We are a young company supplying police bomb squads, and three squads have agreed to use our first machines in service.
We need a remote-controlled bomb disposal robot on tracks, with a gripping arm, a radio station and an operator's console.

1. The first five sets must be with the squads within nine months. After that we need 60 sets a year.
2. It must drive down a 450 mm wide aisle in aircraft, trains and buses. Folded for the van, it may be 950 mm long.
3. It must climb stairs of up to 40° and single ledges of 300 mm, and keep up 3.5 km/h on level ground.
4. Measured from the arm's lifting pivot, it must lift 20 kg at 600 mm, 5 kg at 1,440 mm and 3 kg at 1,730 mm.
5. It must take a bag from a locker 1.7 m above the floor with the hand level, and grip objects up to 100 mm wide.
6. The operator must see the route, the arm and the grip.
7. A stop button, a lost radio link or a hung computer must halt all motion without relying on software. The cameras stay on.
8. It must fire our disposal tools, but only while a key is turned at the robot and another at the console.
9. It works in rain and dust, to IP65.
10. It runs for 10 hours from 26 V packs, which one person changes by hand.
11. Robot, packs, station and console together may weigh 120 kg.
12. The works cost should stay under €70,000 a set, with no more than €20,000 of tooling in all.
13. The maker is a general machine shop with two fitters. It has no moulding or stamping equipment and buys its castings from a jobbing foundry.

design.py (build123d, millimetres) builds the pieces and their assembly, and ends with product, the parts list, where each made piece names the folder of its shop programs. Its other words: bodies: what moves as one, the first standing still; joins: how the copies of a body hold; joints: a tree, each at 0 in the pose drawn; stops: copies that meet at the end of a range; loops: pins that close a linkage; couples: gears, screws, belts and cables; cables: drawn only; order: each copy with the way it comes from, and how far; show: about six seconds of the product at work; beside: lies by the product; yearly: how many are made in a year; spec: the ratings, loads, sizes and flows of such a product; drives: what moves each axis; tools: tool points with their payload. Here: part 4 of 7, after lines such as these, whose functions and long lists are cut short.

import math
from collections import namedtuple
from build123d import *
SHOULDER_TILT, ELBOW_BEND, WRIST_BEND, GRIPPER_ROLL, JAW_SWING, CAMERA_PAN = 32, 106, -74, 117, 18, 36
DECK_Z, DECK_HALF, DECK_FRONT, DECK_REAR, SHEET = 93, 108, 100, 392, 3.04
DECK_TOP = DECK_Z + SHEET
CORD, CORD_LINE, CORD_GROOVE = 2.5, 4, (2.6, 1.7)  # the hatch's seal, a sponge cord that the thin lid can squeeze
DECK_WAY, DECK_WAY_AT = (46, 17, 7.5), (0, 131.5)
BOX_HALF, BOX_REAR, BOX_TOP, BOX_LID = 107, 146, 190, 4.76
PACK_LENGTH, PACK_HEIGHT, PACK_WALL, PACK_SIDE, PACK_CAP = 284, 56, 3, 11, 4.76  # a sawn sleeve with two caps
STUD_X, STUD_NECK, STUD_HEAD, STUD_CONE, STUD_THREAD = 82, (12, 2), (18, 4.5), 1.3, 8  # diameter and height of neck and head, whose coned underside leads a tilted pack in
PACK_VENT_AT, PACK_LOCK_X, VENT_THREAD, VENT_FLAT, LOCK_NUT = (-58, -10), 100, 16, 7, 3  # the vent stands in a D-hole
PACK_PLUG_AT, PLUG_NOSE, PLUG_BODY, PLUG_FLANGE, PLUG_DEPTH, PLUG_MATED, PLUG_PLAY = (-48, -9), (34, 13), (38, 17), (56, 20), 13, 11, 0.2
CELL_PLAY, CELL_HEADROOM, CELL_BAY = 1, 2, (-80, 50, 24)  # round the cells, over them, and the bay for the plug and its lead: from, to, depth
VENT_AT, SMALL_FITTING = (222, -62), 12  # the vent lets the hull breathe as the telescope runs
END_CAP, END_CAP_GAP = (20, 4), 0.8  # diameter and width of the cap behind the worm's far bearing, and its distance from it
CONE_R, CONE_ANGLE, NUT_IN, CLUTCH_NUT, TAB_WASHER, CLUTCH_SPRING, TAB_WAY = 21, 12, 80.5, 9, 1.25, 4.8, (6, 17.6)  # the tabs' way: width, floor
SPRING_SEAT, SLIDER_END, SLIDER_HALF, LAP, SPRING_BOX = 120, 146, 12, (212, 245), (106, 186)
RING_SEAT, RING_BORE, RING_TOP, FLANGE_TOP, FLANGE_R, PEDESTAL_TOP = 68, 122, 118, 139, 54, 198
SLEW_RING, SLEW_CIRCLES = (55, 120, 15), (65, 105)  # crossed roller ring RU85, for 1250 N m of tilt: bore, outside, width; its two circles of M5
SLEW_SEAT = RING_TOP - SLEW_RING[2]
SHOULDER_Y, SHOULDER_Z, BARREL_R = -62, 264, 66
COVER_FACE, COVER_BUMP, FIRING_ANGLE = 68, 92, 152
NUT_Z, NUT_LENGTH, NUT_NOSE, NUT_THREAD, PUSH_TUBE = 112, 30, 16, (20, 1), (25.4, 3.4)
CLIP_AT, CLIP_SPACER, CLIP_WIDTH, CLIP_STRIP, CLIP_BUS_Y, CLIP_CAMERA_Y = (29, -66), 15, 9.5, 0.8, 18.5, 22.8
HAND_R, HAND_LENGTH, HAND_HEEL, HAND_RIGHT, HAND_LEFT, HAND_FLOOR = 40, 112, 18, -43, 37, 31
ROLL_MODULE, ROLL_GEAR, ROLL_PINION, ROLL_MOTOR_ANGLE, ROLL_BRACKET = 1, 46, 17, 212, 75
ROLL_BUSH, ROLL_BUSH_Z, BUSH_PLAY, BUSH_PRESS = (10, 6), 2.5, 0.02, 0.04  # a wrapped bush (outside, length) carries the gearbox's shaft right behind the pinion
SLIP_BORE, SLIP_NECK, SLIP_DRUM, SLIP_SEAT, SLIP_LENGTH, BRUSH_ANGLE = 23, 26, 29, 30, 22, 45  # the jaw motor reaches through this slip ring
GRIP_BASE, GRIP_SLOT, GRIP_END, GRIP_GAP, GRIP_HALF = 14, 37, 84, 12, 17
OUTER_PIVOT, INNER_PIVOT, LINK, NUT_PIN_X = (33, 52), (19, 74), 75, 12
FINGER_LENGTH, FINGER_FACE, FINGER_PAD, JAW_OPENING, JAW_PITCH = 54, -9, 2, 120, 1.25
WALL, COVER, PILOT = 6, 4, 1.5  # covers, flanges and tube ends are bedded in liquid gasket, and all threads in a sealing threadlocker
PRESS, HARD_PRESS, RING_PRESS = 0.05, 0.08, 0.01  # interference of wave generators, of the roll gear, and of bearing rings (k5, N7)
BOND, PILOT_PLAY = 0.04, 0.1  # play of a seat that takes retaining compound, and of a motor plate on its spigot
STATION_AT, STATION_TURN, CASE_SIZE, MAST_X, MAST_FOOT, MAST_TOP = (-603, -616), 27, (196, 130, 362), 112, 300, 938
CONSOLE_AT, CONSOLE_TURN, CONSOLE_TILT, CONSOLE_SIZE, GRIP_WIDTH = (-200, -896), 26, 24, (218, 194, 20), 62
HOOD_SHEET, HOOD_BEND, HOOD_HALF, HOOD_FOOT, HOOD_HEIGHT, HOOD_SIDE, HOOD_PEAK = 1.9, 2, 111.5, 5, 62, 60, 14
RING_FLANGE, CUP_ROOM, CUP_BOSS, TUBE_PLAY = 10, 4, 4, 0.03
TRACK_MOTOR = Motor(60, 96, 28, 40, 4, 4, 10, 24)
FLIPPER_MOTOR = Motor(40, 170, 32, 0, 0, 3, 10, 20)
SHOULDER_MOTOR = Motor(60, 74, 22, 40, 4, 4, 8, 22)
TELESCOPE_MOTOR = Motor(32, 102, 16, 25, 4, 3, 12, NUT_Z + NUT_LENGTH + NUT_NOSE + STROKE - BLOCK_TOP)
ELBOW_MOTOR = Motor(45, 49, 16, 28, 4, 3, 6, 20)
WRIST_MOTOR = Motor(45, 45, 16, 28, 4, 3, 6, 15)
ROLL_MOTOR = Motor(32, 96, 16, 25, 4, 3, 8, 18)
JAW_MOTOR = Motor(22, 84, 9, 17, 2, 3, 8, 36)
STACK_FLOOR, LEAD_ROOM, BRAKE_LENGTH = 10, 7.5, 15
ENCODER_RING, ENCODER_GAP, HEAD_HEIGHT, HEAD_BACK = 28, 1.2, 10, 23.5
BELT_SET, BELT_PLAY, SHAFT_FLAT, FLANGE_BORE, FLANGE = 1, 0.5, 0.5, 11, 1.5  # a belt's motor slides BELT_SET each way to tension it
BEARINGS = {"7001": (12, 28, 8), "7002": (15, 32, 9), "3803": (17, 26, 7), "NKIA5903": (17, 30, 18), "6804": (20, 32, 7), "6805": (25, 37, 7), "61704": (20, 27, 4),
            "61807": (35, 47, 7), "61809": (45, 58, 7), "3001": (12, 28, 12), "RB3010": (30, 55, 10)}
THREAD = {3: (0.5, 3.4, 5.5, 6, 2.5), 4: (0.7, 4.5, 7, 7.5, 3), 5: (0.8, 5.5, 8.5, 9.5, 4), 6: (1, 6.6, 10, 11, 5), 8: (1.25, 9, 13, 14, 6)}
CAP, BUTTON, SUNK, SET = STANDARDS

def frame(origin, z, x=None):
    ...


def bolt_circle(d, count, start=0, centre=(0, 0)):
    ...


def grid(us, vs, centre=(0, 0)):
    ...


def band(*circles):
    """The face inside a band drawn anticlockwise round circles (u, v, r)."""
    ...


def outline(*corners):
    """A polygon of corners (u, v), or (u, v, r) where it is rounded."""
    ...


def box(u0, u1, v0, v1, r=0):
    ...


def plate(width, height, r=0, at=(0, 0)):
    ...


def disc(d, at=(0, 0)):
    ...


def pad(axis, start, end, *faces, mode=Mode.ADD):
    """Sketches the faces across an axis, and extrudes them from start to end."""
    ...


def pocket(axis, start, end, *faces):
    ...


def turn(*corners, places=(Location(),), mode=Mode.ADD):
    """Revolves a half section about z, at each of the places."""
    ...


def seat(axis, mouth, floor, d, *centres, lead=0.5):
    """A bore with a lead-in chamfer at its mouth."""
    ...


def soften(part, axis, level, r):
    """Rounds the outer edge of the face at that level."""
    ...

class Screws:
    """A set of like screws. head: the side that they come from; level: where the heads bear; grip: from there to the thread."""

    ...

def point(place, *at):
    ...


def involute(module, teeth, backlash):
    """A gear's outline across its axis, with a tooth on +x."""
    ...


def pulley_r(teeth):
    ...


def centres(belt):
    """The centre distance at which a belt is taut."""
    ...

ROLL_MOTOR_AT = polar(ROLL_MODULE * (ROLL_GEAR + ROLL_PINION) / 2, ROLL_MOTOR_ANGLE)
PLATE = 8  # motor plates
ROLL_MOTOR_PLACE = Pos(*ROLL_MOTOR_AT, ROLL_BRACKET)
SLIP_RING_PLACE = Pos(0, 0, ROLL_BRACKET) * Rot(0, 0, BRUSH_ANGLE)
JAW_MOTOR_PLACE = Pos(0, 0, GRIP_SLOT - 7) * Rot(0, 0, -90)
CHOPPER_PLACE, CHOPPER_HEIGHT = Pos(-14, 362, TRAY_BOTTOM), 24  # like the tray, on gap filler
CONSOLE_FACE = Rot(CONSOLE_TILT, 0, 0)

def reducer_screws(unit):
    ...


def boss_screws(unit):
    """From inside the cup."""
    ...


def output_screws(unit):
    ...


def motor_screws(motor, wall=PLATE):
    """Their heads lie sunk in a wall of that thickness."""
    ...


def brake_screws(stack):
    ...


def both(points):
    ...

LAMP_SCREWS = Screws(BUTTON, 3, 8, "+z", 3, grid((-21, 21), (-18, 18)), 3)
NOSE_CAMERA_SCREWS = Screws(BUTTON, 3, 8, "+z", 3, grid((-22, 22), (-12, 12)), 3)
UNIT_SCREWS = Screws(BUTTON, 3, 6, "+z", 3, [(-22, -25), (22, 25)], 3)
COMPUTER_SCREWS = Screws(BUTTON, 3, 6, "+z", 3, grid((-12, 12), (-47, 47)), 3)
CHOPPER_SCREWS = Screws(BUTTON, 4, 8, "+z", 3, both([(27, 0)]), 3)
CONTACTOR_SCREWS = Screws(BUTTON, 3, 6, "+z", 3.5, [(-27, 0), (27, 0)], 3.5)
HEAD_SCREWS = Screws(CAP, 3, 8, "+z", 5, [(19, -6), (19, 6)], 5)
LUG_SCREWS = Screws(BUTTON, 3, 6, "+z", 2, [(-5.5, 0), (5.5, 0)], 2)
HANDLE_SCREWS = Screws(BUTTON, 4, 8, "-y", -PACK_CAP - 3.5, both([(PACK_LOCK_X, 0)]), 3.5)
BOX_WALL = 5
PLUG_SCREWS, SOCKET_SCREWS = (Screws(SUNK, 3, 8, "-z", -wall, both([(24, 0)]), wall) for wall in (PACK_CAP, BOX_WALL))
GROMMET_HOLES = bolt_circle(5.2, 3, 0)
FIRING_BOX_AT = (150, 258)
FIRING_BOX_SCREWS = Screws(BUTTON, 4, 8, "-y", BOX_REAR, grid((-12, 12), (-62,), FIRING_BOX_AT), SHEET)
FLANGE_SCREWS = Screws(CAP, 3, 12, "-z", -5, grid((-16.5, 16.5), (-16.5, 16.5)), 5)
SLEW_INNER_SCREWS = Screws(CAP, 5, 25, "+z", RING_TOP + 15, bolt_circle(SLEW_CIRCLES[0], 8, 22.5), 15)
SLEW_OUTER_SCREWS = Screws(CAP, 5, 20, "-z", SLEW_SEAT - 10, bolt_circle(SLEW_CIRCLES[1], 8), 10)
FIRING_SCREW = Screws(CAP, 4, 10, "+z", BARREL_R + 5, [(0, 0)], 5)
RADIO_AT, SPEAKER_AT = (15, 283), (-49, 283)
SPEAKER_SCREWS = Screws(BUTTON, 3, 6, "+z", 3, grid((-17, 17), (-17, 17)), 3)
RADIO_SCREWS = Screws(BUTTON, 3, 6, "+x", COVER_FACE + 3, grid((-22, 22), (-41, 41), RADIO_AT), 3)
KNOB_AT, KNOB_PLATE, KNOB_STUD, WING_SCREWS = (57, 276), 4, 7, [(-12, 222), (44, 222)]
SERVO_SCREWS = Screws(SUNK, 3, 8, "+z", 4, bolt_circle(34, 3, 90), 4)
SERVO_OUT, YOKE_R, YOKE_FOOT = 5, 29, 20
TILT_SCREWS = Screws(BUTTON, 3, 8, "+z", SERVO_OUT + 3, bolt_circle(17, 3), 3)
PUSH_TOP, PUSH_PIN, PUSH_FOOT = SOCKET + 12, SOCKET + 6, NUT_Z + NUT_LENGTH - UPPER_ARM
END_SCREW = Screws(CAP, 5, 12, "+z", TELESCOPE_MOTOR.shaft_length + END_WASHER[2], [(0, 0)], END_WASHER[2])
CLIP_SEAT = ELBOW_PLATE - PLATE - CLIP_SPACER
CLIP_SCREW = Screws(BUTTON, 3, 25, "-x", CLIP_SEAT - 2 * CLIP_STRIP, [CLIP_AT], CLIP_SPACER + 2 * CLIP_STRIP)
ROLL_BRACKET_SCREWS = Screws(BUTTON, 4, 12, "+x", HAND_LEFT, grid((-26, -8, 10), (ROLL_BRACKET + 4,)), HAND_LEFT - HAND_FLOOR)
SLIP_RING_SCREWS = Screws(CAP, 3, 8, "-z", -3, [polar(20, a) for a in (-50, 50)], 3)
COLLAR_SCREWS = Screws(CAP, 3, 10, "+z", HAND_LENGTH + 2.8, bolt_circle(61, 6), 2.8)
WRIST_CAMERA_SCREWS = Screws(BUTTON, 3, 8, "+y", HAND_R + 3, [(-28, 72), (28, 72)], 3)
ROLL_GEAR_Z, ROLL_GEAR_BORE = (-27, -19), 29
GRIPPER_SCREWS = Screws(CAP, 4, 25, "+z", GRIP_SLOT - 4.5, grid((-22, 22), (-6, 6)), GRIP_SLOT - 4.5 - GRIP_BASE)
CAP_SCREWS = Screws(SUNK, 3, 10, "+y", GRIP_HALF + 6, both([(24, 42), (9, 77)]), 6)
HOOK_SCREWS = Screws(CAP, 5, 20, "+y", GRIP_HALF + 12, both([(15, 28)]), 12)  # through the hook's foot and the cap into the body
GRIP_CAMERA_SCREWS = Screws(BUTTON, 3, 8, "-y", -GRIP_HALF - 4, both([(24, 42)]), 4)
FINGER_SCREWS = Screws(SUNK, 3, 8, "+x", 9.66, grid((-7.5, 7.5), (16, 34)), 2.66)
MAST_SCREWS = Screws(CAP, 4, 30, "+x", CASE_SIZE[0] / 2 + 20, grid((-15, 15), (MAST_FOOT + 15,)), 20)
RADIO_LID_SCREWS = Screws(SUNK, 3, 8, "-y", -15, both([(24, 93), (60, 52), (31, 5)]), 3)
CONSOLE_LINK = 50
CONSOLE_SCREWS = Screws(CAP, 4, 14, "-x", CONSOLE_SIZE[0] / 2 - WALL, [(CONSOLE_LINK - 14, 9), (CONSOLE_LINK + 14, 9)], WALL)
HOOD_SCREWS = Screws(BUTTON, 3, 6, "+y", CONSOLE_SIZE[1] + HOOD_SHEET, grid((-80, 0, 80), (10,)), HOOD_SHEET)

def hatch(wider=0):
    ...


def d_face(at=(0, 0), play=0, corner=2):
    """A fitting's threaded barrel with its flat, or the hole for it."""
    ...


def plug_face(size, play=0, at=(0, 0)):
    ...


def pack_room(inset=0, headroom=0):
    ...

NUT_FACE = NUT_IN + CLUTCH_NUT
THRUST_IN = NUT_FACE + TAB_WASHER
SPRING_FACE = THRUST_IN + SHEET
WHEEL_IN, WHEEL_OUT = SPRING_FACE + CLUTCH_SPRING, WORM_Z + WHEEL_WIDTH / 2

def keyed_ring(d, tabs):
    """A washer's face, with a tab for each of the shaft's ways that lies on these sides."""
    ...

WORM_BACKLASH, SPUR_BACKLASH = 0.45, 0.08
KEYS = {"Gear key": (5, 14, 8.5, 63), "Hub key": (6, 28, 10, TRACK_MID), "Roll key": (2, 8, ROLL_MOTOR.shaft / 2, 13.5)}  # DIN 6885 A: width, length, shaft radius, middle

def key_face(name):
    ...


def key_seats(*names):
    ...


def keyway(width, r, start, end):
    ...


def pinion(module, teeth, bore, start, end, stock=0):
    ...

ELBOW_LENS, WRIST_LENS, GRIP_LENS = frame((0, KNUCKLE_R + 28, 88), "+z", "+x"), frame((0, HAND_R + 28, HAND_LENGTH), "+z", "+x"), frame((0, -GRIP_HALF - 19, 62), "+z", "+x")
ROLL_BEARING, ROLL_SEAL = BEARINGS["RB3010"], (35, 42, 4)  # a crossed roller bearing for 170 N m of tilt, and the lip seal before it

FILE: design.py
def make_wrist_camera_case():
    _, y, z = WRIST_LENS.position
    with BuildPart() as case:
        pad("x", -23, 23, outline((HAND_R, z - 96), (HAND_R + 14, z - 96, 2), (y + 23, z - 34, 6), (y + 23, z), (HAND_R, z)))
        pocket("z", z - 96, z, *[plate(2, 3.5, 0, (side * 23, HAND_R + 7)) for side in (-1, 1)])
        pad("y", HAND_R, HAND_R + 3, box(-33, 33, 64, 80, 4))
        seat("z", z, z - 36, 34, (0, y))
        pocket("y", HAND_R, y - 6, box(-17, 17, 50, 78, 5))
        WRIST_CAMERA_SCREWS.clear()
    return case.part


def make_roll_bracket():
    with BuildPart() as bracket:
        pad("z", ROLL_BRACKET, ROLL_BRACKET + PLATE, outline((-42, -33.5, 4), (HAND_FLOOR, -33.5, 1), (HAND_FLOOR, 25, 1), (-12, 25, 6), (-42, -2, 6)))
        seat("z", ROLL_BRACKET, ROLL_BRACKET + ROLL_BUSH_Z, ROLL_MOTOR.pilot, ROLL_MOTOR_AT)
        seat("z", ROLL_BRACKET + ROLL_BUSH_Z, ROLL_BRACKET + PLATE, ROLL_BUSH[0], ROLL_MOTOR_AT, lead=0.3)
        seat("z", ROLL_BRACKET, ROLL_BRACKET + PLATE, SLIP_SEAT, lead=0.3)
        motor_screws(ROLL_MOTOR).moved(ROLL_MOTOR_PLACE).clear(sunk=3.4)
        SLIP_RING_SCREWS.moved(SLIP_RING_PLACE).tap(through=PLATE)
        ROLL_BRACKET_SCREWS.tap()
    return bracket.part


def make_roll_collar():
    """Clamps the bearing's outer ring and holds the seal."""
    top, seal, floor = HAND_LENGTH + 6, ROLL_SEAL[1] / 2, HAND_LENGTH + 6 - ROLL_SEAL[2]
    with BuildPart() as collar:
        turn((19, HAND_LENGTH + 0.6), (23.5, HAND_LENGTH + 0.6), (23.5, HAND_LENGTH), (34.5, HAND_LENGTH), (34.5, top, 0.5), (seal, top, 0.5), (seal, floor), (19, floor))
        COLLAR_SCREWS.clear(sunk=6 - COLLAR_SCREWS.grip)
    return collar.part


LEAD_SLOT = (4, 25.6)  # for the gripper camera's flat lead on one side, and the slip ring's driver on the other


def make_roll_shaft():
    gear, journal, land, back = (ROLL_GEAR_BORE + HARD_PRESS) / 2, (ROLL_BEARING[0] + RING_PRESS) / 2, ROLL_SEAL[0] / 2, -ROLL_BEARING[2]
    with BuildPart() as shaft:
        turn((11.5, ROLL_GEAR_Z[0], 0.5), (gear, ROLL_GEAR_Z[0], 0.5), (gear, back + 0.5), (journal, back + 1), (journal, 0), (land, 0, 0.5), (land, 7), (27, 7, 0.5), (27, GRIP_BASE, 0.5), (11.5, GRIP_BASE, 0.5))
        pocket("z", ROLL_GEAR_Z[0], GRIP_BASE, plate(*LEAD_SLOT))
        GRIPPER_SCREWS.tap(through=7)
    return shaft.part


def make_roll_gear(stock=0):  # its hub clamps the bearing's inner ring
    with BuildPart() as gear:
        pad("z", *ROLL_GEAR_Z, involute(ROLL_MODULE, ROLL_GEAR, SPUR_BACKLASH))
        pad("z", ROLL_GEAR_Z[1], -ROLL_BEARING[2], disc(36))
        seat("z", -ROLL_BEARING[2], ROLL_GEAR_Z[0], ROLL_GEAR_BORE - 2 * stock, lead=0.6 + stock)
    return gear.part


ROLL_PINION_SPAN = (PLATE + 1.5, ROLL_MOTOR.shaft_length)


def make_roll_pinion():
    with BuildPart() as gear:
        add(pinion(ROLL_MODULE, ROLL_PINION, ROLL_MOTOR.shaft, *ROLL_PINION_SPAN))
        keyway(2, ROLL_MOTOR.shaft / 2, *ROLL_PINION_SPAN)
    return gear.part


def gripper_face(start):
    return outline((-30, start, 2), (30, start, 2), (42, OUTER_PIVOT[1] - 2, 10), (24, GRIP_END, 6), (-24, GRIP_END, 6), (-42, OUTER_PIVOT[1] - 2, 10))


PIN_TIGHT, PIN_FREE, NUT_PIN, GRIP_LEAD = 4.97, 5.03, 4, 23  # for pins of 5 h8; the reamed holes are masked while the pieces are coated


def make_gripper_body():
    with BuildPart() as body:
        pad("y", -GRIP_HALF, GRIP_HALF, gripper_face(GRIP_BASE))
        pocket("x", -45, 45, box(-GRIP_GAP, GRIP_GAP, GRIP_SLOT, GRIP_END + 1))
        seat("z", GRIP_BASE, JAW_MOTOR_PLACE.position.Z, JAW_MOTOR.d + 0.5)
        pocket("z", GRIP_BASE, GRIP_SLOT, disc(JAW_MOTOR.pilot))
        pocket("y", -GRIP_HALF, GRIP_HALF, *[disc(PIN_TIGHT, at) for at in both([OUTER_PIVOT, INNER_PIVOT])])
        pocket("y", -GRIP_HALF, -9, disc(5.5, (0, GRIP_LEAD)))  # camera lead
        pocket("z", GRIP_BASE, GRIP_LEAD + 3.5, band((0, -8, 2.5), (0, -11.5, 2.5)))
        motor_screws(JAW_MOTOR, 7).moved(JAW_MOTOR_PLACE).clear(sunk=3.4)
        GRIPPER_SCREWS.clear(sunk=4.5)
        CAP_SCREWS.tap(through=GRIP_HALF - GRIP_GAP)
        HOOK_SCREWS.tap()
        GRIP_CAMERA_SCREWS.tap(through=GRIP_HALF - GRIP_GAP)
    return body.part


def make_gripper_cap():
    with BuildPart() as cap:
        pad("y", GRIP_HALF, GRIP_HALF + 6, gripper_face(GRIP_BASE + 2))
        soften(cap, "y", GRIP_HALF + 6, 1)
        CAP_SCREWS.clear()
        HOOK_SCREWS.clear()
    return cap.part


def make_load_hook():
    """Carries heavy loads by a handle or strap, which enters from the front while the hand is level and this side is down."""
    face = GRIP_HALF + 6
    with BuildPart() as hook:
        pad("y", face, face + 6, box(-21, 21, 18, 37, 3))
        pad("x", -5, 5, outline((face, 18), (face + 45, 18, 12), (face + 45, 68, 12), (face + 22, 68, 4), (face + 22, 58, 2), (face + 33, 58, 8), (face + 33, 30, 8),
                                (face + 6, 30, 4), (face + 6, 37), (face, 37)))
        HOOK_SCREWS.clear()
    return hook.part


def make_gripper_camera_case():
    _, y, z = GRIP_LENS.position
    with BuildPart() as case:
        pad("y", -GRIP_HALF, -GRIP_HALF - 4, gripper_face(GRIP_BASE + 2))
        pad("y", -GRIP_HALF, y - 16, box(-17, 17, GRIP_BASE + 3, z, 2))
        seat("z", z, z - 42, 24, (0, y))
        pocket("y", -GRIP_HALF, y + 5, disc(5.5, (0, GRIP_LEAD)))
        GRIP_CAMERA_SCREWS.clear()
    return case.part


def make_jaw_nut():
    with BuildPart() as nut:
        pad("z", -5, 5, plate(33, 2 * GRIP_GAP - 0.2, 1))
        pocket("z", -6, 6, box(7, 18, -4.2, 4.2), box(-18, -7, -4.2, 4.2), disc(JAW_MOTOR.shaft))
        pocket("y", -GRIP_GAP, GRIP_GAP, *[disc(NUT_PIN - 0.02, at) for at in both([(NUT_PIN_X, 0)])])
    return nut.part


LINK_HALF, TONGUE = 11.8, 5


def jaw_link(fork):
    """From its pivot in the gripper body along z to the fork that holds the finger."""
    with BuildPart() as link:
        pad("y", -LINK_HALF, LINK_HALF, band((0, 0, 5.3), (0, LINK, 5.3)))
        pocket("x", -6, 6, box(-TONGUE - 0.1, TONGUE + 0.1, LINK - fork, LINK + 12))
        pocket("y", -LINK_HALF, LINK_HALF, disc(PIN_FREE), disc(PIN_TIGHT, (0, LINK)))
    return link.part


def make_inner_link():
    with BuildPart() as link:
        add(jaw_link(28))
        pocket("x", -6, 6, box(-4, 4, 14, LINK - 36, 3.9))
    return link.part


def make_outer_link():  # its lever reaches inward to the pin of the nut
    lever, reach = Rot(0, 0, JAW_SWING), OUTER_PIVOT[0] - NUT_PIN_X
    with BuildPart() as link:
        add(jaw_link(13))
        pad("y", -4, 4, outline((-3, -4.2), (-3, 4.2), (3 - reach, 6.2, 6), (-reach - 4, 4.2, 1), (-reach - 4, -4.2, 1), (3 - reach, -6.2, 6)).moved(lever))
        pocket("y", -4, 4, band((0.2 - reach, 0, NUT_PIN / 2 + 0.05), (-reach - 7, 0, NUT_PIN / 2 + 0.05)).moved(lever))
    return link.part


FINGER_HEEL = (OUTER_PIVOT[0] - INNER_PIVOT[0], OUTER_PIVOT[1] - INNER_PIVOT[1])


def make_finger():
    with BuildPart() as finger:
        pad("y", -TONGUE, TONGUE, band((0, 0, 5.3), (*FINGER_HEEL, 5.3), (5, 9, 2), (-6, 9, 2)))
        pad("y", -13, 13, outline((FINGER_FACE, 7, 1), (7, 7, 1), (7, FINGER_LENGTH - 12, 4), (FINGER_FACE + 6, FINGER_LENGTH, 1), (FINGER_FACE, FINGER_LENGTH)))
        pocket("y", -TONGUE, TONGUE, disc(PIN_FREE), disc(PIN_FREE, FINGER_HEEL))
        FINGER_SCREWS.tap()
    return finger.part


def make_finger_pad():
    with BuildPart() as grip:
        pad("x", FINGER_FACE - FINGER_PAD, FINGER_FACE, box(-12, 12, 10, FINGER_LENGTH - 1, 2))
    return grip.part


def make_finger_plate():
    with BuildPart() as cover:
        pad("x", 7, 9.66, box(-12.5, 12.5, 10, FINGER_LENGTH - 14, 2))
        FINGER_SCREWS.clear()
    return cover.part


# ---------------------------------------------------------------- station and console

def make_mast_clamp():
    side = CASE_SIZE[0] / 2
    with BuildPart() as clamp:
        pad("z", MAST_FOOT - 5, MAST_FOOT + 36, box(side, side + 28, -22, 22, 4))
        seat("z", MAST_FOOT + 36, MAST_FOOT, 16.1, (MAST_X, 0))
        MAST_SCREWS.clear(sunk=8)
        pocket("x", MAST_X, side + 28, disc(5, (0, MAST_FOOT + 25)))
    return clamp.part


RADIO_STEP = 74


def radio_face(inset=0, r=3):
    half = [(37 - inset, inset), (37 - inset, 30 + inset), (65 - inset, 30 + inset), (65 - inset, RADIO_STEP - inset), (42 - inset, RADIO_STEP - inset), (42 - inset, 98 - inset)]
    return outline(*[(u, v, r) for u, v in half], *[(-u, v, r) for u, v in half[::-1]])


RADIO_ANTENNAS = both([(51.5, 0)])


def make_radio_head():
    with BuildPart() as head:
        pad("y", -12, 12, radio_face(0, 4))
        pocket("y", -12, 9, radio_face(9, 5))
        pocket("z", 0, 9, disc(10))
        pocket("z", RADIO_STEP - 15, RADIO_STEP, *[disc(8, at) for at in RADIO_ANTENNAS])
        RADIO_LID_SCREWS.tap()
    return head.part


def make_radio_lid():
    with BuildPart() as lid:
        pad("y", -12 - SHEET, -12, radio_face(0, 4))
        RADIO_LID_SCREWS.clear(sunk=SHEET - 3)
    return lid.part


CONSOLE_LEFT = Pos(0, 2 * CONSOLE_LINK, 0) * Rot(0, 0, 180)


def make_console_housing():
    width, depth, height = CONSOLE_SIZE
    with BuildPart() as housing:
        pad("z", 0, height, box(-width / 2, width / 2, 0, depth, 6))
        soften(housing, "z", 0, 3)
        pocket("z", 2.5, height, box(WALL - width / 2, width / 2 - WALL, WALL, depth - WALL, 6))
        pocket("z", height - 3, height, box(3 - width / 2, width / 2 - 3, 3, depth - 3, 4))
        CONSOLE_SCREWS.moved(Location(), CONSOLE_LEFT).clear()
        pocket("x", -width / 2, width / 2, disc(7, (CONSOLE_LINK, 9)))
        HOOD_SCREWS.tap(through=WALL)
    return housing.part


def make_console_hood():
    half, back = HOOD_HALF, CONSOLE_SIZE[1]
    out = half + HOOD_SHEET
    with BuildPart() as hood:
        pad("z", HOOD_FOOT, HOOD_HEIGHT, outline((-out, back - HOOD_SIDE), (-half, back - HOOD_SIDE), (-half, back, HOOD_BEND), (half, back, HOOD_BEND), (half, back - HOOD_SIDE), (out, back - HOOD_SIDE),
                                         (out, back + HOOD_SHEET, HOOD_BEND + HOOD_SHEET), (-out, back + HOOD_SHEET, HOOD_BEND + HOOD_SHEET)))
        pocket("x", -out, out, outline((back - HOOD_SIDE, CONSOLE_SIZE[2]), (back - HOOD_PEAK, HOOD_HEIGHT), (back - HOOD_SIDE, HOOD_HEIGHT)))
        HOOD_SCREWS.clear()
    return hood.part


GRIP_TOP, GRIP_NECK, STICK_AT, STOP_AT = 42, 22, (CONSOLE_SIZE[0] / 2 + 41, 84), (CONSOLE_SIZE[0] / 2 + 13, 104)


LID_RECESS, LID_SHEET = 4.5, 2.66
GRIP_UNIT_AT, LINK_SOCKET_AT = (CONSOLE_SIZE[0] / 2 + 36, 52), (CONSOLE_SIZE[0] / 2 + 15, 20)  # the radio or the stop's sender, and the socket for charging and a tether
FIRE_SWITCHES = {name: (CONSOLE_SIZE[0] / 2 + x, 20) for name, x in (("Arming switch", 28), ("Fire button", 47))}  # in the back of the right grip


def grip_lid_face(inset=0):
    side = CONSOLE_SIZE[0] / 2
    return box(side + 2 + inset, side + GRIP_WIDTH - 3 - inset, 28 + inset, 116.5 - inset, 5 - inset)


def grip_lid_screws(sign):
    return Screws(BUTTON, 3, 10, "-z", LID_RECESS - LID_SHEET, [(sign * (CONSOLE_SIZE[0] / 2 + x), y) for x, y in ((7.5, 64), (50, 33))], LID_SHEET)


def make_grip_lid():
    with BuildPart() as lid:
        pad("z", LID_RECESS - LID_SHEET, LID_RECESS, grip_lid_face(0.3))
        grip_lid_screws(1).clear()
    return lid.part


def console_grip(stop):
    side = CONSOLE_SIZE[0] / 2
    with BuildPart() as grip:
        pad("x", side, side + GRIP_WIDTH, outline((12, 0, 3), (120, 0, 3), (120, GRIP_TOP, 6), (52, GRIP_TOP, 14), (12, 24, 6)))
        soften(grip, "x", side + GRIP_WIDTH, 2)
        pocket("z", 0, GRIP_TOP, box(side - 10, side + GRIP_NECK, 0, 22, 6))
        pocket("z", 0, GRIP_TOP - 10, outline((side + 13, 38, 6), (side + 57, 38, 6), (side + 57, 114, 6), (side + 4, 114, 6), (side + 4, 80, 6), (side + 13, 72, 6)))  # wiring room
        pocket("z", 0, LID_RECESS, grip_lid_face())
        grip_lid_screws(1).tap()
        pocket("x", side, side + 22, disc(6, point(CONSOLE_FACE, 0, CONSOLE_LINK, 9)[1:]))
        pocket("z", GRIP_TOP, GRIP_TOP - 10, disc(30, STICK_AT), *[disc(16, STOP_AT)] * stop)
        pocket("y", 110, 120, *[disc(SMALL_FITTING, at) for at in (FIRE_SWITCHES.values() if stop else [LINK_SOCKET_AT])])
        CONSOLE_SCREWS.moved(CONSOLE_FACE).tap()
    return grip.part


def make_right_grip():
    return console_grip(True)


def make_left_grip():
    with BuildPart() as grip:
        add(console_grip(False))
        mirror(about=Plane.YZ, mode=Mode.REPLACE)
    return grip.part


# ---------------------------------------------------------------- bought parts

def turned(*corners):
    with BuildPart() as part:
        turn(*corners)
    return part.part


def sleeve(bore, d, start, end):
    return turned((bore / 2, start), (d / 2, start), (d / 2, end), (bore / 2, end))


def make_screw(kind, d, length):
    r, head, key = d / 2, THREAD[d][2] / 2, THREAD[d][4] * {CAP: 1, SET: 0.6}.get(kind, 0.72)
    tip = min(0.12 * d, 0.6) if kind != SUNK else 0.1 * d
    top = {CAP: [(r, 0), (head, 0), (head, d, 0.1 * d), (0, d)],
           BUTTON: [(r, 0), (0.95 * d, 0), (0.95 * d, 0.08 * d), (0.86 * d, 0.22 * d), (0.62 * d, 0.44 * d), (0.39 * d, 0.55 * d), (0, 0.55 * d)],
           SUNK: [(r, -0.62 * d), (1.12 * d, 0), (0, 0)], SET: [(r, 0), (0, 0)]}[kind]
    with BuildPart() as screw:
        turn((0, -length), (r, -length, tip), *top)
        pocket("z", top[-1][1], top[-1][1] - (0.55 if kind == CAP else 0.4) * d, outline(*bolt_circle(key / math.cos(math.pi / 6), 6)))
    return screw.part


def make_pin(d, length):
    return turned((0, 0), (d / 2, 0, 0.1 * d), (d / 2, length, 0.1 * d), (0, length))


def make_bearing_ring(number, outer):
    bore, d, width = BEARINGS[number]
    race = bore + 0.32 * (d - bore)
    edge, side = (d / 2, race / 2 + 0.25) if outer else (bore / 2, race / 2)
    return turned((edge, 0, 0.3), (side, 0), (side, width), (edge, width, 0.3))


def make_key(name):
    with BuildPart() as key:
        width, _, r, _ = KEYS[name]
        pad("x", r - 0.6 * width, r + 0.4 * width, key_face(name))
    return key.part


def make_circular_spline(unit):
    bore, pilot = unit.cup_d / 2 + 0.1, (unit.cup_d + CUP_ROOM) / 2 - 0.01
    with BuildPart() as ring:
        turn((bore, 0), (unit.d / 2, 0, 0.3), (unit.d / 2, unit.spline, 0.3), (pilot, unit.spline), (pilot, unit.spline + 2, 0.3), (bore, unit.spline + 2))
        reducer_screws(unit).clear()
    return ring.part


def make_flexspline(unit):
    r, boss, bore, back = unit.cup_d / 2, unit.boss_circle / 2 + 0.85 * unit.boss_screw, unit.tube / 2 + 0.5, unit.cup - CUP_BOSS
    with BuildPart() as cup:
        turn((r - 1, 0.5), (r, 0.5), (r, unit.cup - 1.5, 0.5), (boss, unit.cup - 1.5), (boss, unit.cup), (bore, unit.cup), (bore, back), (boss, back), (boss, unit.cup - 2.5), (r - 1, unit.cup - 2.5))
        boss_screws(unit).clear()
    return cup.part


def make_wave_generator(unit):
    r, hub, end = unit.cup_d / 2 - 1.1, unit.bore / 2, unit.spline - 0.5
    return turned((hub, 2), (r - 6, 2), (r - 6, 1), (r, 1, 0.3), (r, end, 0.3), (r - 6, end), (r - 6, 6), (hub + 4, 6), (hub + 4, 10), (hub, 10))


def make_output_bearing(unit):
    """The outer ring, with its flange and its pilot for the sleeve."""
    bore, pilot, back = unit.cup_d / 2 + 0.8, (unit.cup_d + CUP_ROOM) / 2 - 0.01, unit.seat - RING_FLANGE
    race, nose, front = unit.out_d / 2 + 0.05, (unit.circle - THREAD[unit.screw][2]) / 2 - 0.3, unit.length - 2.5
    with BuildPart() as ring:
        turn((bore, back - 2), (pilot, back - 2, 0.3), (pilot, back), (unit.d / 2, back, 0.3), (unit.d / 2, unit.seat, 0.3), (nose, unit.seat), (nose, front, 0.3), (race, front), (race, unit.cup - 1), (bore, unit.cup - 1))
        reducer_screws(unit).clear()
    return ring.part


def make_output_ring(unit):
    """The inner ring: the cup is screwed to its back, and the next link to its face."""
    r, bore = unit.out_d / 2 - 0.02, (unit.tube + TUBE_PLAY) / 2
    with BuildPart() as ring:
        turn((bore, unit.cup), (r, unit.cup), (r, unit.length, 0.3), (bore, unit.length))
        for screws in (output_screws(unit), boss_screws(unit)):
            screws.tap(through=unit.length - unit.cup)
    return ring.part


def make_slewing_ring(outer):
    (bore, d, width), race = SLEW_RING, sum(SLEW_CIRCLES) / 2
    with BuildPart() as ring:
        add(sleeve(race + 0.5, d, SLEW_SEAT, RING_TOP) if outer else sleeve(bore, race, SLEW_SEAT, RING_TOP))
        (SLEW_OUTER_SCREWS if outer else SLEW_INNER_SCREWS).tap(through=width)
    return ring.part


def make_motor_case(motor):
    """From the face backward: gearhead or end shield, stator, brake, encoder."""
    r, n, shaft = motor.d / 2, motor.length, motor.shaft / 2 + 0.03
    with BuildPart() as case:
        turn((shaft, 2), (motor.pilot / 2 - 0.02, 2, 0.3), (motor.pilot / 2 - 0.02, 0), (r, 0, 0.3), (r, -0.3 * n), (r - 0.6, -0.3 * n), (r - 0.6, -0.32 * n), (r, -0.32 * n), (r, -0.72 * n),
             (r - 1.5, -0.72 * n), (r - 1.5, -0.89 * n), (r - 3.5, -0.89 * n), (r - 3.5, -n, 1), (0, -n), (0, 2.5 - n), (2.03, 2.5 - n), (2.03, -0.7 * n), (r / 2 + 0.3, -0.7 * n),
             (r / 2 + 0.3, -0.34 * n), (shaft, -0.34 * n))
        if motor.count:
            motor_screws(motor, 7 if motor is JAW_MOTOR else PLATE).tap()
        else:
            pad("z", -5, 0, plate(motor.d + 0.5, motor.d + 0.5, 3) - disc(motor.d - 4))
            pad("z", 0, 3, disc(motor.pilot - 0.04) - disc(26))
            FLANGE_SCREWS.clear()
    return case.part


def make_motor_shaft(motor):
    r, n, shaft = motor.d / 2, motor.length, motor.shaft / 2 - (0 if motor in (JAW_MOTOR, TELESCOPE_MOTOR) else 0.01)
    with BuildPart() as rotor:
        turn((0, 3 - n), (2, 3 - n), (2, 0.3 - 0.7 * n), (r / 2, 0.3 - 0.7 * n), (r / 2, -0.3 - 0.34 * n), (shaft, -0.3 - 0.34 * n), (shaft, motor.shaft_length, 0.4), (0, motor.shaft_length))
        if motor is TRACK_MOTOR:
            pad("z", 10, 22, box(0, shaft + 1.2, -1.5, 1.5))
        if motor is FLIPPER_MOTOR:
            pad("z", 5, 17, box(0, shaft + 1.2, -1.5, 1.5))
        if motor is ROLL_MOTOR:
            key_seats("Roll key")
        if motor is TELESCOPE_MOTOR:
            END_SCREW.tap()
        if motor in (SHOULDER_MOTOR, ELBOW_MOTOR, WRIST_MOTOR):
            pocket("z", PLATE, motor.shaft_length, box(motor.shaft / 2 - SHAFT_FLAT, r, -r, r))
    return rotor.part


def make_ball_nut():
    nose = NUT_THREAD[0] / 2
    with BuildPart() as nut:
        turn((6.05, PUSH_FOOT - NUT_LENGTH), (13, PUSH_FOOT - NUT_LENGTH, 0.5), (13, PUSH_FOOT), (nose, PUSH_FOOT), (nose, PUSH_FOOT + NUT_NOSE, 0.5), (6.05, PUSH_FOOT + NUT_NOSE))
    return nut.part


def make_stator(stack):
    top = -STACK_FLOOR - 3
    with BuildPart() as stator:
        pad("z", top - stack.height, top, disc(stack.stator - 0.04) - disc(stack.rotor + 0.8))
        pocket("z", top - stack.height, top, *[disc(4, at) for at in bolt_circle(stack.rotor + 8, 12)])
    return stator.part


def make_magnet_rotor(stack):
    return sleeve(stack.journal - 0.96, stack.rotor, -STACK_FLOOR - 3 - stack.height, -STACK_FLOOR - 3)

def make_brake(stack):
    r, bore = stack.brake / 2, stack.journal / 2 + 3.2
    with BuildPart() as brake:
        turn((bore, 0), (stack.can / 2, 0), (stack.can / 2, 3), (r, 3), (r, BRAKE_LENGTH), (bore - 4, BRAKE_LENGTH), (bore - 4, 9.5), (bore, 9.5), (bore, 6.2), (r - 2.5, 6.2), (r - 2.5, 3.8), (bore, 3.8))
        pad("z", 8, BRAKE_LENGTH, box(16, 23.5, -10, 10, 1))
        brake_screws(stack).clear()
        HEAD_SCREWS.moved(Pos(0, 0, BRAKE_LENGTH)).tap()
    return brake.part


def make_brake_disc(stack):
    r, hub = stack.journal / 2 - 0.48, stack.journal / 2 + 3
    return turned((r, 1), (hub, 1), (hub, 4), (stack.brake / 2 - 3, 4), (stack.brake / 2 - 3, 6), (hub, 6), (hub, 9), (r, 9))


def make_encoder_head():
    with BuildPart() as head:
        pad("z", 0, HEAD_HEIGHT, box(ENCODER_RING / 2 + ENCODER_GAP, HEAD_BACK, -10, 10, 1))
        HEAD_SCREWS.clear(sunk=5)
    return head.part


def make_encoder_ring(bore, d=ENCODER_RING):
    return sleeve(bore + BOND, d, HEAD_HEIGHT - 3, HEAD_HEIGHT)


def make_belt(belt):
    circles = [(0, 0, pulley_r(belt.large)), (centres(belt), 0, pulley_r(belt.small))]
    with BuildPart() as loop:
        pad("z", 0, belt.width, band(*[(u, v, r + 1.6) for u, v, r in circles]) - band(*[(u, v, r + 0.02) for u, v, r in circles]))
    return loop.part


def make_disc_spring():
    """As fitted, 0.8 flatter than it is sold."""
    return turned((20.25, SPRING_FACE), (23, SPRING_FACE), (35, WHEEL_IN - 4), (35, WHEEL_IN), (32, WHEEL_IN), (20.25, SPRING_FACE + 4))


def make_tension_spring():
    """As fitted, 6 shorter than it is sold."""
    return sleeve(10.3, 19.4, 0, SLIDER_END - SPRING_SEAT)


def make_tab_washer():
    """One of its outer tabs is bent into the nut."""
    with BuildPart() as washer:
        pad("z", NUT_FACE, THRUST_IN, keyed_ring(50, (1,)), box(24, 28, -2.8, 2.8), *[Rot(0, 0, 360 * k / 13) * box(24, 30, -2.8, 2.8) for k in range(1, 13)])
        pad("z", NUT_FACE - 3.5, NUT_FACE, box(28 - TAB_WASHER, 28, -2.8, 2.8))
    return washer.part


def make_clutch_nut():
    with BuildPart() as nut:
        turn((20, NUT_FACE - CLUTCH_NUT), (29, NUT_FACE - CLUTCH_NUT, 1), (29, NUT_FACE - 2.3), (25, NUT_FACE), (20, NUT_FACE))
        pocket("z", NUT_FACE - CLUTCH_NUT, NUT_FACE, *[plate(6, 6, 0, at) for at in bolt_circle(59, 4)])
    return nut.part


def lip_seal(bore, d, width, face):
    """Its lip and its rubber rim are drawn as sold, a little into the shaft and the seat. Its closed side lies at z = face."""
    lip, rim_r, back, step = bore / 2 - 0.2, d / 2 + 0.12, face - width, (d - bore) / 8
    return turned((lip, back + 0.25 * width), (lip + step, back), (lip + 1.5 * step, face - 0.3 * width), (rim_r - step, face - 0.3 * width), (rim_r - step, back), (rim_r, back), (rim_r, face),
                  (lip + step, face), (lip, back + 0.55 * width))


def make_end_cap():
    """A rubber-coated cup, open toward z = 0; its rim is drawn as sold, a little into the seat."""
    r, width = END_CAP[0] / 2 + 0.12, END_CAP[1]
    return turned((0, -width), (r, -width), (r, 0, 0.5), (r - 1.5, 0), (r - 1.5, 1.5 - width), (0, 1.5 - width))


def make_v_ring(tube):
    """It grips a guard tube, and keeps the gear's grease out of the hollow shaft. Its lip is drawn a little into the wave generator's hub."""
    r, hub = tube / 2, 10
    return turned((r - 0.25, hub + 1.5), (r + 1.5, hub + 1.5), (r + 3.8, hub - 0.2), (r + 4.3, hub + 0.3), (r + 2, hub + 2.2), (r + 3, hub + 2.2), (r + 3, hub + 4.5), (r - 0.25, hub + 4.5))


def flanged_unit(flange, body, height, screws, fins=0):
    """A potted electrical unit on its flange."""
    with BuildPart() as unit:
        pad("z", 0, screws.grip, plate(*flange, 3))
        pad("z", screws.grip, height, plate(*body, 2))
        if fins:
            pocket("z", height - 4, height, *[plate(2.5, body[1] - 10, 0, (6 * (k - (fins - 1) / 2), 0)) for k in range(fins)])
        screws.clear()
    return unit.part


def make_computer():
    return flanged_unit((66, 102), (66, 84), 34, COMPUTER_SCREWS, 10)


def make_traction_controller():
    return flanged_unit((56, 58), (56, 42), 20, UNIT_SCREWS, 8)


def make_brake_chopper():
    return flanged_unit((64, 42), (44, 42), CHOPPER_HEIGHT, CHOPPER_SCREWS, 6)


def make_contactor():
    return flanged_unit((62, 26), (44, 26), 40, CONTACTOR_SCREWS)


def make_fuse_holder():
    return flanged_unit((62, 18), (44, 17), 30, CONTACTOR_SCREWS)


def make_stop_relay():
    return flanged_unit((62, 26), (44, 26), 32, CONTACTOR_SCREWS)


RADIO_PLACE = frame((COVER_FACE, *RADIO_AT), "+x", "+y")


def make_radio_module():
    with BuildPart() as radio:
        add(flanged_unit((52, 90), (52, 74), 13, RADIO_SCREWS.moved(RADIO_PLACE.inverse()), 8))
        pocket("z", 11, 13, *[plate(54, 2, 0, (0, v)) for v in (-4, -26)])
    return radio.part


def make_main_switch():
    return turned((0, -30), (7, -30), (7, -12), (8, -12), (8, 0), (10, 0), (10, 3, 1), (0, 3))


def make_pack_stud():
    (neck, under), (head, top) = STUD_NECK, STUD_HEAD
    with BuildPart() as stud:
        turn((0, -STUD_THREAD), (2.5, -STUD_THREAD, 0.4), (2.5, 0), (neck / 2, 0), (neck / 2, under), (head / 2, under + STUD_CONE), (head / 2, top, 0.6), (0, top))
        pocket("z", 1.5, top, outline(*bolt_circle(4.6, 6)))
    return stud.part


def make_nut(d, flats, height):
    with BuildPart() as nut:
        pad("z", 0, height, outline(*bolt_circle(flats / math.cos(math.pi / 6), 6)) - disc(d))
    return nut.part


def keyed_fitting(depth, *front):
    """A flanged fitting whose barrel, with its flat, reaches so deep; front: the rest of the half section, from the flange's rim on."""
    with BuildPart() as fitting:
        pad("z", -depth, 0, d_face(corner=3))
        turn((0, 0), (10, 0), *front)
    return fitting.part


def terminal_body(screws):
    """What a battery plug or socket has inside its wall: the flange, and the body with the two terminals."""
    pad("z", 0, 4, plate(*PLUG_FLANGE, 2))
    pad("z", 4, PLUG_DEPTH, plug_face(PLUG_BODY))
    screws.tap(through=4)


def make_battery_plug():
    reach = PACK_CAP + SHEET + PLUG_MATED
    with BuildPart() as plug:
        terminal_body(PLUG_SCREWS)
        pad("z", 0, -reach, plug_face(PLUG_NOSE))
        soften(plug, "z", -reach, 1.5)
    return plug.part


def make_battery_socket():
    with BuildPart() as socket:
        terminal_body(SOCKET_SCREWS)
        pad("z", 0, -BOX_WALL, plug_face(PLUG_BODY))
        pocket("z", -BOX_WALL, PLUG_MATED - BOX_WALL + 1, plug_face(PLUG_NOSE, PLUG_PLAY))
    return socket.part


COMBINER_POST = (4, 16, 4, 16)


def make_battery_combiner():
    """Its base gives its heat to the wall; its output is the post in front."""
    with BuildPart() as unit:
        pad("z", 0, PLUG_DEPTH, plate(PLUG_FLANGE[0], 32, 2))
        pad("z", PLUG_DEPTH, PLUG_DEPTH + 10, box(*COMBINER_POST, 1))
        SOCKET_SCREWS.tap()
    return unit.part


def make_pack_handle():
    """A rubber strap with a steel core, which stands out in a bow with room for the fingers."""
    with BuildPart() as handle:
        for x, _ in both([(PACK_LOCK_X, 0)]):
            pad("y", -PACK_CAP, -PACK_CAP - HANDLE_SCREWS.grip, plate(14, 18, 3, (x, 0)))
        inner, back = PACK_LOCK_X - 6, -PACK_CAP
        pad("z", -8, 8, outline((-inner, back), (-inner, back - 3.5), (22 - inner, back - 22, 20), (inner - 22, back - 22, 20), (inner, back - 3.5), (inner, back),
                                (inner - 2, back), (inner - 23, back - 18, 17), (23 - inner, back - 18, 17), (2 - inner, back)))
        HANDLE_SCREWS.clear()
    return handle.part


CHIP_AT, CHIP = (2, 0.6), (14, 6, 1.2)  # the power chip under a drive board


def make_gap_pad(gap):
    """As squeezed between the power chip and the wall that cools it."""
    with BuildPart() as soft:
        pad("z", -gap, -CHIP[2], plate(*CHIP[:2], 0, CHIP_AT))
    return soft.part


def make_pack_lug():
    with BuildPart() as lug:
        pad("z", 0, 2, plate(20, 9, 2))
        pad("z", 0, 6, plate(34, 3, 1, (0, 5.5)))
        LUG_SCREWS.clear()
    return lug.part


def make_grommet():
    with BuildPart() as grommet:
        turn((0, -7), (6, -7, 0.5), (6, 0), (8.5, 0), (8.5, 3.2, 0.8), (0, 3.2))
        pocket("z", -7, 3.2, *[disc(2.5, at) for at in GROMMET_HOLES])
    return grommet.part


CLIP_LOOP = [(CLIP_BUS_Y, 2.5), (CLIP_CAMERA_Y, 1.5)]  # where each cable lies, and its radius
CLIP_X = CLIP_SEAT - CLIP_STRIP - CLIP_LOOP[0][1]


def make_cable_clip():
    """As drawn tight round its two cables."""
    (y, z), half = CLIP_AT, CLIP_WIDTH / 2
    with BuildPart() as clip:
        pad("z", z - half, z + half, band(*[(CLIP_X, v, r + CLIP_STRIP) for v, r in CLIP_LOOP]), box(CLIP_SEAT - 2 * CLIP_STRIP, CLIP_SEAT, CLIP_BUS_Y, y + half))
        pocket("z", z - half, z + half, band(*[(CLIP_X, v, r) for v, r in CLIP_LOOP]))
        CLIP_SCREW.clear()
    return clip.part


def make_vent_plug():
    return keyed_fitting(PACK_CAP + LOCK_NUT + 1, (10, 2.5, 1), (0, 2.5))


def threaded_fitting(d, depth, across, height):
    """A hexagon on a threaded barrel."""
    with BuildPart() as fitting:
        turn((0, -depth), (d / 2, -depth, 0.5), (d / 2, 0), (across / 2 - 1, 0), (across / 2 - 1, height, 1), (0, height))
        pad("z", 0, height / 2, outline(*bolt_circle(across / math.cos(math.pi / 6), 6)))
    return fitting.part


def make_arming_switch():
    with BuildPart() as switch:
        add(threaded_fitting(SMALL_FITTING, 10, 15, 4))
        pad("z", 4, 18, plate(2, 12, 0.8))
    return switch.part


def make_fire_button():
    """Its guard is drawn shut."""
    with BuildPart() as button:
        turn((0, -10), (SMALL_FITTING / 2, -10, 0.5), (SMALL_FITTING / 2, 0), (0, 0))
        pad("z", 0, 11, plate(16, 20, 2))
        soften(button, "z", 11, 1.5)
    return button.part


def make_star_knob():
    with BuildPart() as knob:
        turn((0, -KNOB_STUD), (2.5, -KNOB_STUD, 0.3), (2.5, 0), (5, 0), (5, 5), (10, 5, 0.5), (10, 12, 1.5), (0, 12))
        pocket("z", 5, 12, *[disc(7, at) for at in bolt_circle(23, 7)])
    return knob.part


def make_wing_screw():
    with BuildPart() as screw:
        turn((0, -3), (2, -3, 0.3), (2, 0), (4, 0), (3, 5), (0, 5))
        pad("y", -0.8, 0.8, outline((-3, 1), (3, 1), (10, 7, 2), (7, 11, 2), (2, 4.5), (-2, 4.5), (-7, 11, 2), (-10, 7, 2)))
    return screw.part


def make_square_lamp():
    """The square face of lamps round the wrist camera's window."""
    with BuildPart() as lamp:
        turn((14.5, -6), (16.97, -6, 0.3), (16.97, 6, 0.5), (14.5, 6))
        pad("z", 0, 4, plate(44, 44, 3) - disc(32))
        pocket("z", 3, 4, *[disc(3.5, at) for at in grid((-18, 18), (-18, -11.5, 11.5, 18)) + grid((-11.5, 11.5), (-18, 18))])
    return lamp.part


def make_grip_unit():
    with BuildPart() as unit:
        pad("z", 0, 10, plate(34, 22, 2))
    return unit.part


def make_edge_liner():
    width, length, r = DECK_WAY
    with BuildPart() as liner:
        pad("z", DECK_Z, DECK_TOP, plate(width, length, r, DECK_WAY_AT))
        pad("z", DECK_Z - 1.5, DECK_Z, plate(width + 4, length, r, DECK_WAY_AT))
        pocket("z", DECK_Z - 1.5, DECK_TOP, plate(width - 3, length - 3, r - 1.5, DECK_WAY_AT))
    return liner.part


def make_hatch_seal():
    path = hatch(CORD_LINE).outer_wire().moved(Pos(0, 0, DECK_Z - CORD_GROOVE[1] + CORD / 2))
    with BuildPart() as cord:
        with BuildSketch(Plane(path @ 0, z_dir=path % 0)):
            Circle(CORD / 2)
        sweep(path=path)
    return cord.part


def make_cell_pack():
    """It slides in on a bed of glue on the sleeve's floor, and is free at its sides and top."""
    with BuildPart() as cells:
        pad("y", 8, PACK_LENGTH - 8, pack_room(CELL_PLAY, CELL_HEADROOM))
        pocket("z", -PACK_HEIGHT / 2, PACK_HEIGHT / 2, box(*CELL_BAY[:2], 0, CELL_BAY[2], 3))
    return cells.part


def make_lamp():
    with BuildPart() as lamp:
        pad("z", 0, 3, plate(50, 44, 4))
        turn((0, -16), (11.9, -16), (11.9, 0), (17, 0), (17, 6, 1), (12, 6), (7, 3.5), (0, 3.5))
        LAMP_SCREWS.clear()
    return lamp.part


def make_lamp_lens():
    return turned((0, 3.5), (7, 3.5), (11, 5.5), (7, 7), (0, 7.5))


def make_socket():
    return turned((0, -16), (12, -16, 0.5), (12, 0), (16.5, 0), (16.5, 5, 1), (10, 5), (10, 4), (0, 4))


def make_nose_camera():
    with BuildPart() as camera:
        pad("z", 0, 3, plate(54, 34, 4))
        turn((0, -22), (11.9, -22), (11.9, 0), (15, 0), (15, 7.5, 1), (8.5, 7.5), (8.5, 6.5), (10, 6.5), (10, 3), (0, 3))
        NOSE_CAMERA_SCREWS.clear()
    return camera.part


def lens(r, start, end):
    return turned((0, start), (r, start), (r, end, 0.5), (0.75 * r, end), (0.65 * r, end - 2), (0.35 * r, end - 1), (0, end - 0.8))


def make_lamp_ring(d, seat_d, bore):
    """The ring of lamps round a camera's window."""
    with BuildPart() as ring:
        turn((bore / 2, -6), (seat_d / 2 - 0.03, -6, 0.3), (seat_d / 2 - 0.03, 0), (d / 2, 0), (d / 2, 6, 1), (bore / 2, 6))
        pocket("z", 5, 6, *[disc(3, at) for at in bolt_circle((d + bore) / 2 - 1, 16)])
    return ring.part


def make_zoom_camera():
    with BuildPart() as camera:
        add(lens(18, -20, 5))
        pad("z", -84, -20, plate(29, 29, 2))
    return camera.part


def make_gripper_camera():
    return turned((0, -32), (11.97, -32), (11.97, 0), (14, 0), (14, 6, 1), (10, 6), (8, 3), (4, 4), (0, 4.3))


def make_servo_case():
    with BuildPart() as case:
        turn((0, -20), (21, -20, 1), (21, 0), (12.05, 0), (12.05, -10.1), (0, -10.1))
        SERVO_SCREWS.tap()
    return case.part


def make_servo_output():
    with BuildPart() as output:
        turn((0, -10), (12, -10), (12, SERVO_OUT, 0.3), (0, SERVO_OUT))
        TILT_SCREWS.tap()
    return output.part


BRUSHES = (SLIP_DRUM / 2 + 0.1, 24, -8, 8)


def make_slip_ring_case():
    """A bearing bush on a flange, with the brush block beside the drum."""
    ears = [(*point(place, 0, 0, 0)[:2], 4) for place in SLIP_RING_SCREWS.places]
    with BuildPart() as case:
        turn((0, 0), (SLIP_SEAT / 2 - 0.03, 0), (SLIP_SEAT / 2 - 0.03, PLATE, 0.3), (0, PLATE))
        pad("z", -3, 0, band((0, 0, SLIP_SEAT / 2), *ears))
        pad("z", -SLIP_LENGTH, 0, box(*BRUSHES, 1))
        pocket("z", -3, PLATE, disc(SLIP_NECK + 0.1))
        SLIP_RING_SCREWS.clear()
    return case.part


def make_slip_ring_rotor():
    """The drum, with a driver that lies in the roll shaft's slot."""
    end, bore = HAND_LENGTH + ROLL_GEAR_Z[0] - ROLL_BRACKET - 0.3, SLIP_BORE / 2
    with BuildPart() as rotor:
        turn((bore, -SLIP_LENGTH), (SLIP_DRUM / 2, -SLIP_LENGTH), (SLIP_DRUM / 2, -3.1), (SLIP_NECK / 2, -3.1), (SLIP_NECK / 2, end), (bore, end, 0.3))
        pad("z", end - 1, end + 3, box(0.1 - LEAD_SLOT[0] / 2, LEAD_SLOT[0] / 2 - 0.1, bore, LEAD_SLOT[1] / 2 - 0.2))
    return rotor.part


def make_speaker():
    with BuildPart() as speaker:
        turn((0, -9), (8, -9), (8, -5), (16, -2), (18, -2), (18, 0), (15.5, 0), (6, -3), (0, -3))
        pad("z", -3, 0, plate(41, 41, 3) - disc(33))
        SPEAKER_SCREWS.tap(through=3)
    return speaker.part


def make_antenna_spring():
    coil = [c for k in range(7) for c in ((5, 16 + 10 * k), (7, 19 + 10 * k), (7, 23 + 10 * k))]
    return turned((0, -16), (4, -16, 0.5), (4, 0), (7, 0), (7, 14), *coil, (5, 88), (0, 88))


def make_antenna():
    return turned((0, 88), (6, 88, 1), (6, 130), (6.8, 131), (6.8, 222, 2), (0, 222))


def make_station_antenna():
    return turned((0, -9), (4, -9, 0.5), (4, 0), (5, 0), (5, 8), (9, 8, 1), (9, 24, 1), (7, 24), (7, 34), (8, 34), (8, 182, 2), (0, 182))


def make_firing_sockets():
    with BuildPart() as sockets:
        pad("x", -24, 24, *[disc(17, (y, BARREL_R + 8)) - disc(9, (y, BARREL_R + 8)) for y in (-12.5, 12.5)])
        pad("x", -24, 24, box(-15, 15, BARREL_R - 4, BARREL_R + 5) - disc(2 * BARREL_R))
        FIRING_SCREW.clear(sunk=6)
    return sockets.part


def make_firing_box():
    back = BOX_REAR + SHEET
    with BuildPart() as unit:
        pad("y", back, back + 38, plate(48, 142, 5, FIRING_BOX_AT))
        soften(unit, "y", back + 38, 4)
        pad("y", back - 3, back + 41, plate(53, 12, 3, (FIRING_BOX_AT[0], FIRING_BOX_AT[1] + 68)))
        pad("y", back - 4, back, plate(18, 24, 4, (FIRING_BOX_AT[0], FIRING_BOX_AT[1] + 42)))
        pad("y", back + 38, back + 41, disc(18, FIRING_BOX_AT))  # the arming switch with its key
        pad("y", back + 41, back + 55, plate(2.5, 16, 1, FIRING_BOX_AT))
        FIRING_BOX_SCREWS.tap()
    return unit.part


def make_station_case():
    """A hard case that stands on its end, with the lid's ribs, plate and rivets, its hinges, latches and two handles."""
    width, depth, height = CASE_SIZE
    with BuildPart() as case:
        pad("y", -depth / 2, depth / 2, box(-width / 2, width / 2, 0, height, 18))
        soften(case, "y", -depth / 2, 12)
        soften(case, "y", depth / 2, 12)
        pad("y", -38, -24, box(-width / 2 - 5, width / 2 + 5, 0, height + 5, 20))
        pad("y", -depth / 2 - 1.5, -depth / 2, plate(104, 19, 3, (0, 303)), *[disc(6, at) for at in ((-36, 328), (-14, 328), (-32, 200), (-10, 200), (-18, 32), (-18, 18))])
        for z in (52, 80, 288, 318):
            pad("z", z - 2.5, z + 2.5, box(-width / 2 - 3, width / 2 + 3, -depth / 2 - 3, -30, 14))
        pad("y", -46, -16, *[plate(12, 76, 4, (-width / 2 - 5, z)) for z in (85, 292)], *[plate(14, 44, 4, (width / 2 + 5, z)) for z in (75, 255)])
        pad("y", -12, 12, box(-48, 48, height - 10, height + 34, 14) - box(-36, 36, height - 20, height + 18, 7),
            box(width / 2 - 10, width / 2 + 36, 105, 245, 18) - box(width / 2 - 20, width / 2 + 20, 120, 230, 9))
        pocket("y", 6 - depth / 2, depth / 2 - 6, box(14 - width / 2, width / 2 - 14, 14, height - 14, 10))
        pad("x", width / 2, width / 2 + 4, disc(14, (36, 270)))
        MAST_SCREWS.tap()
    return case.part


def make_mast():
    locks = [c for z in (MAST_TOP - 84, MAST_TOP - 66, MAST_TOP - 48) for c in ((7, z), (12, z + 2), (12, z + 12))]
    return turned((0, MAST_FOOT), (8, MAST_FOOT, 0.5), (8, MAST_FOOT + 40), (10, MAST_FOOT + 42), (10, MAST_FOOT + 140), (7, MAST_FOOT + 143), *locks, (7, MAST_TOP - 34), (7, MAST_TOP),
                  (5, MAST_TOP), (5, MAST_TOP + 9, 0.5), (0, MAST_TOP + 9))


def make_station_radio():
    with BuildPart() as radio:
        pad("y", -5, 9, plate(54, 52, 3, (0, 50)))
    return radio.part
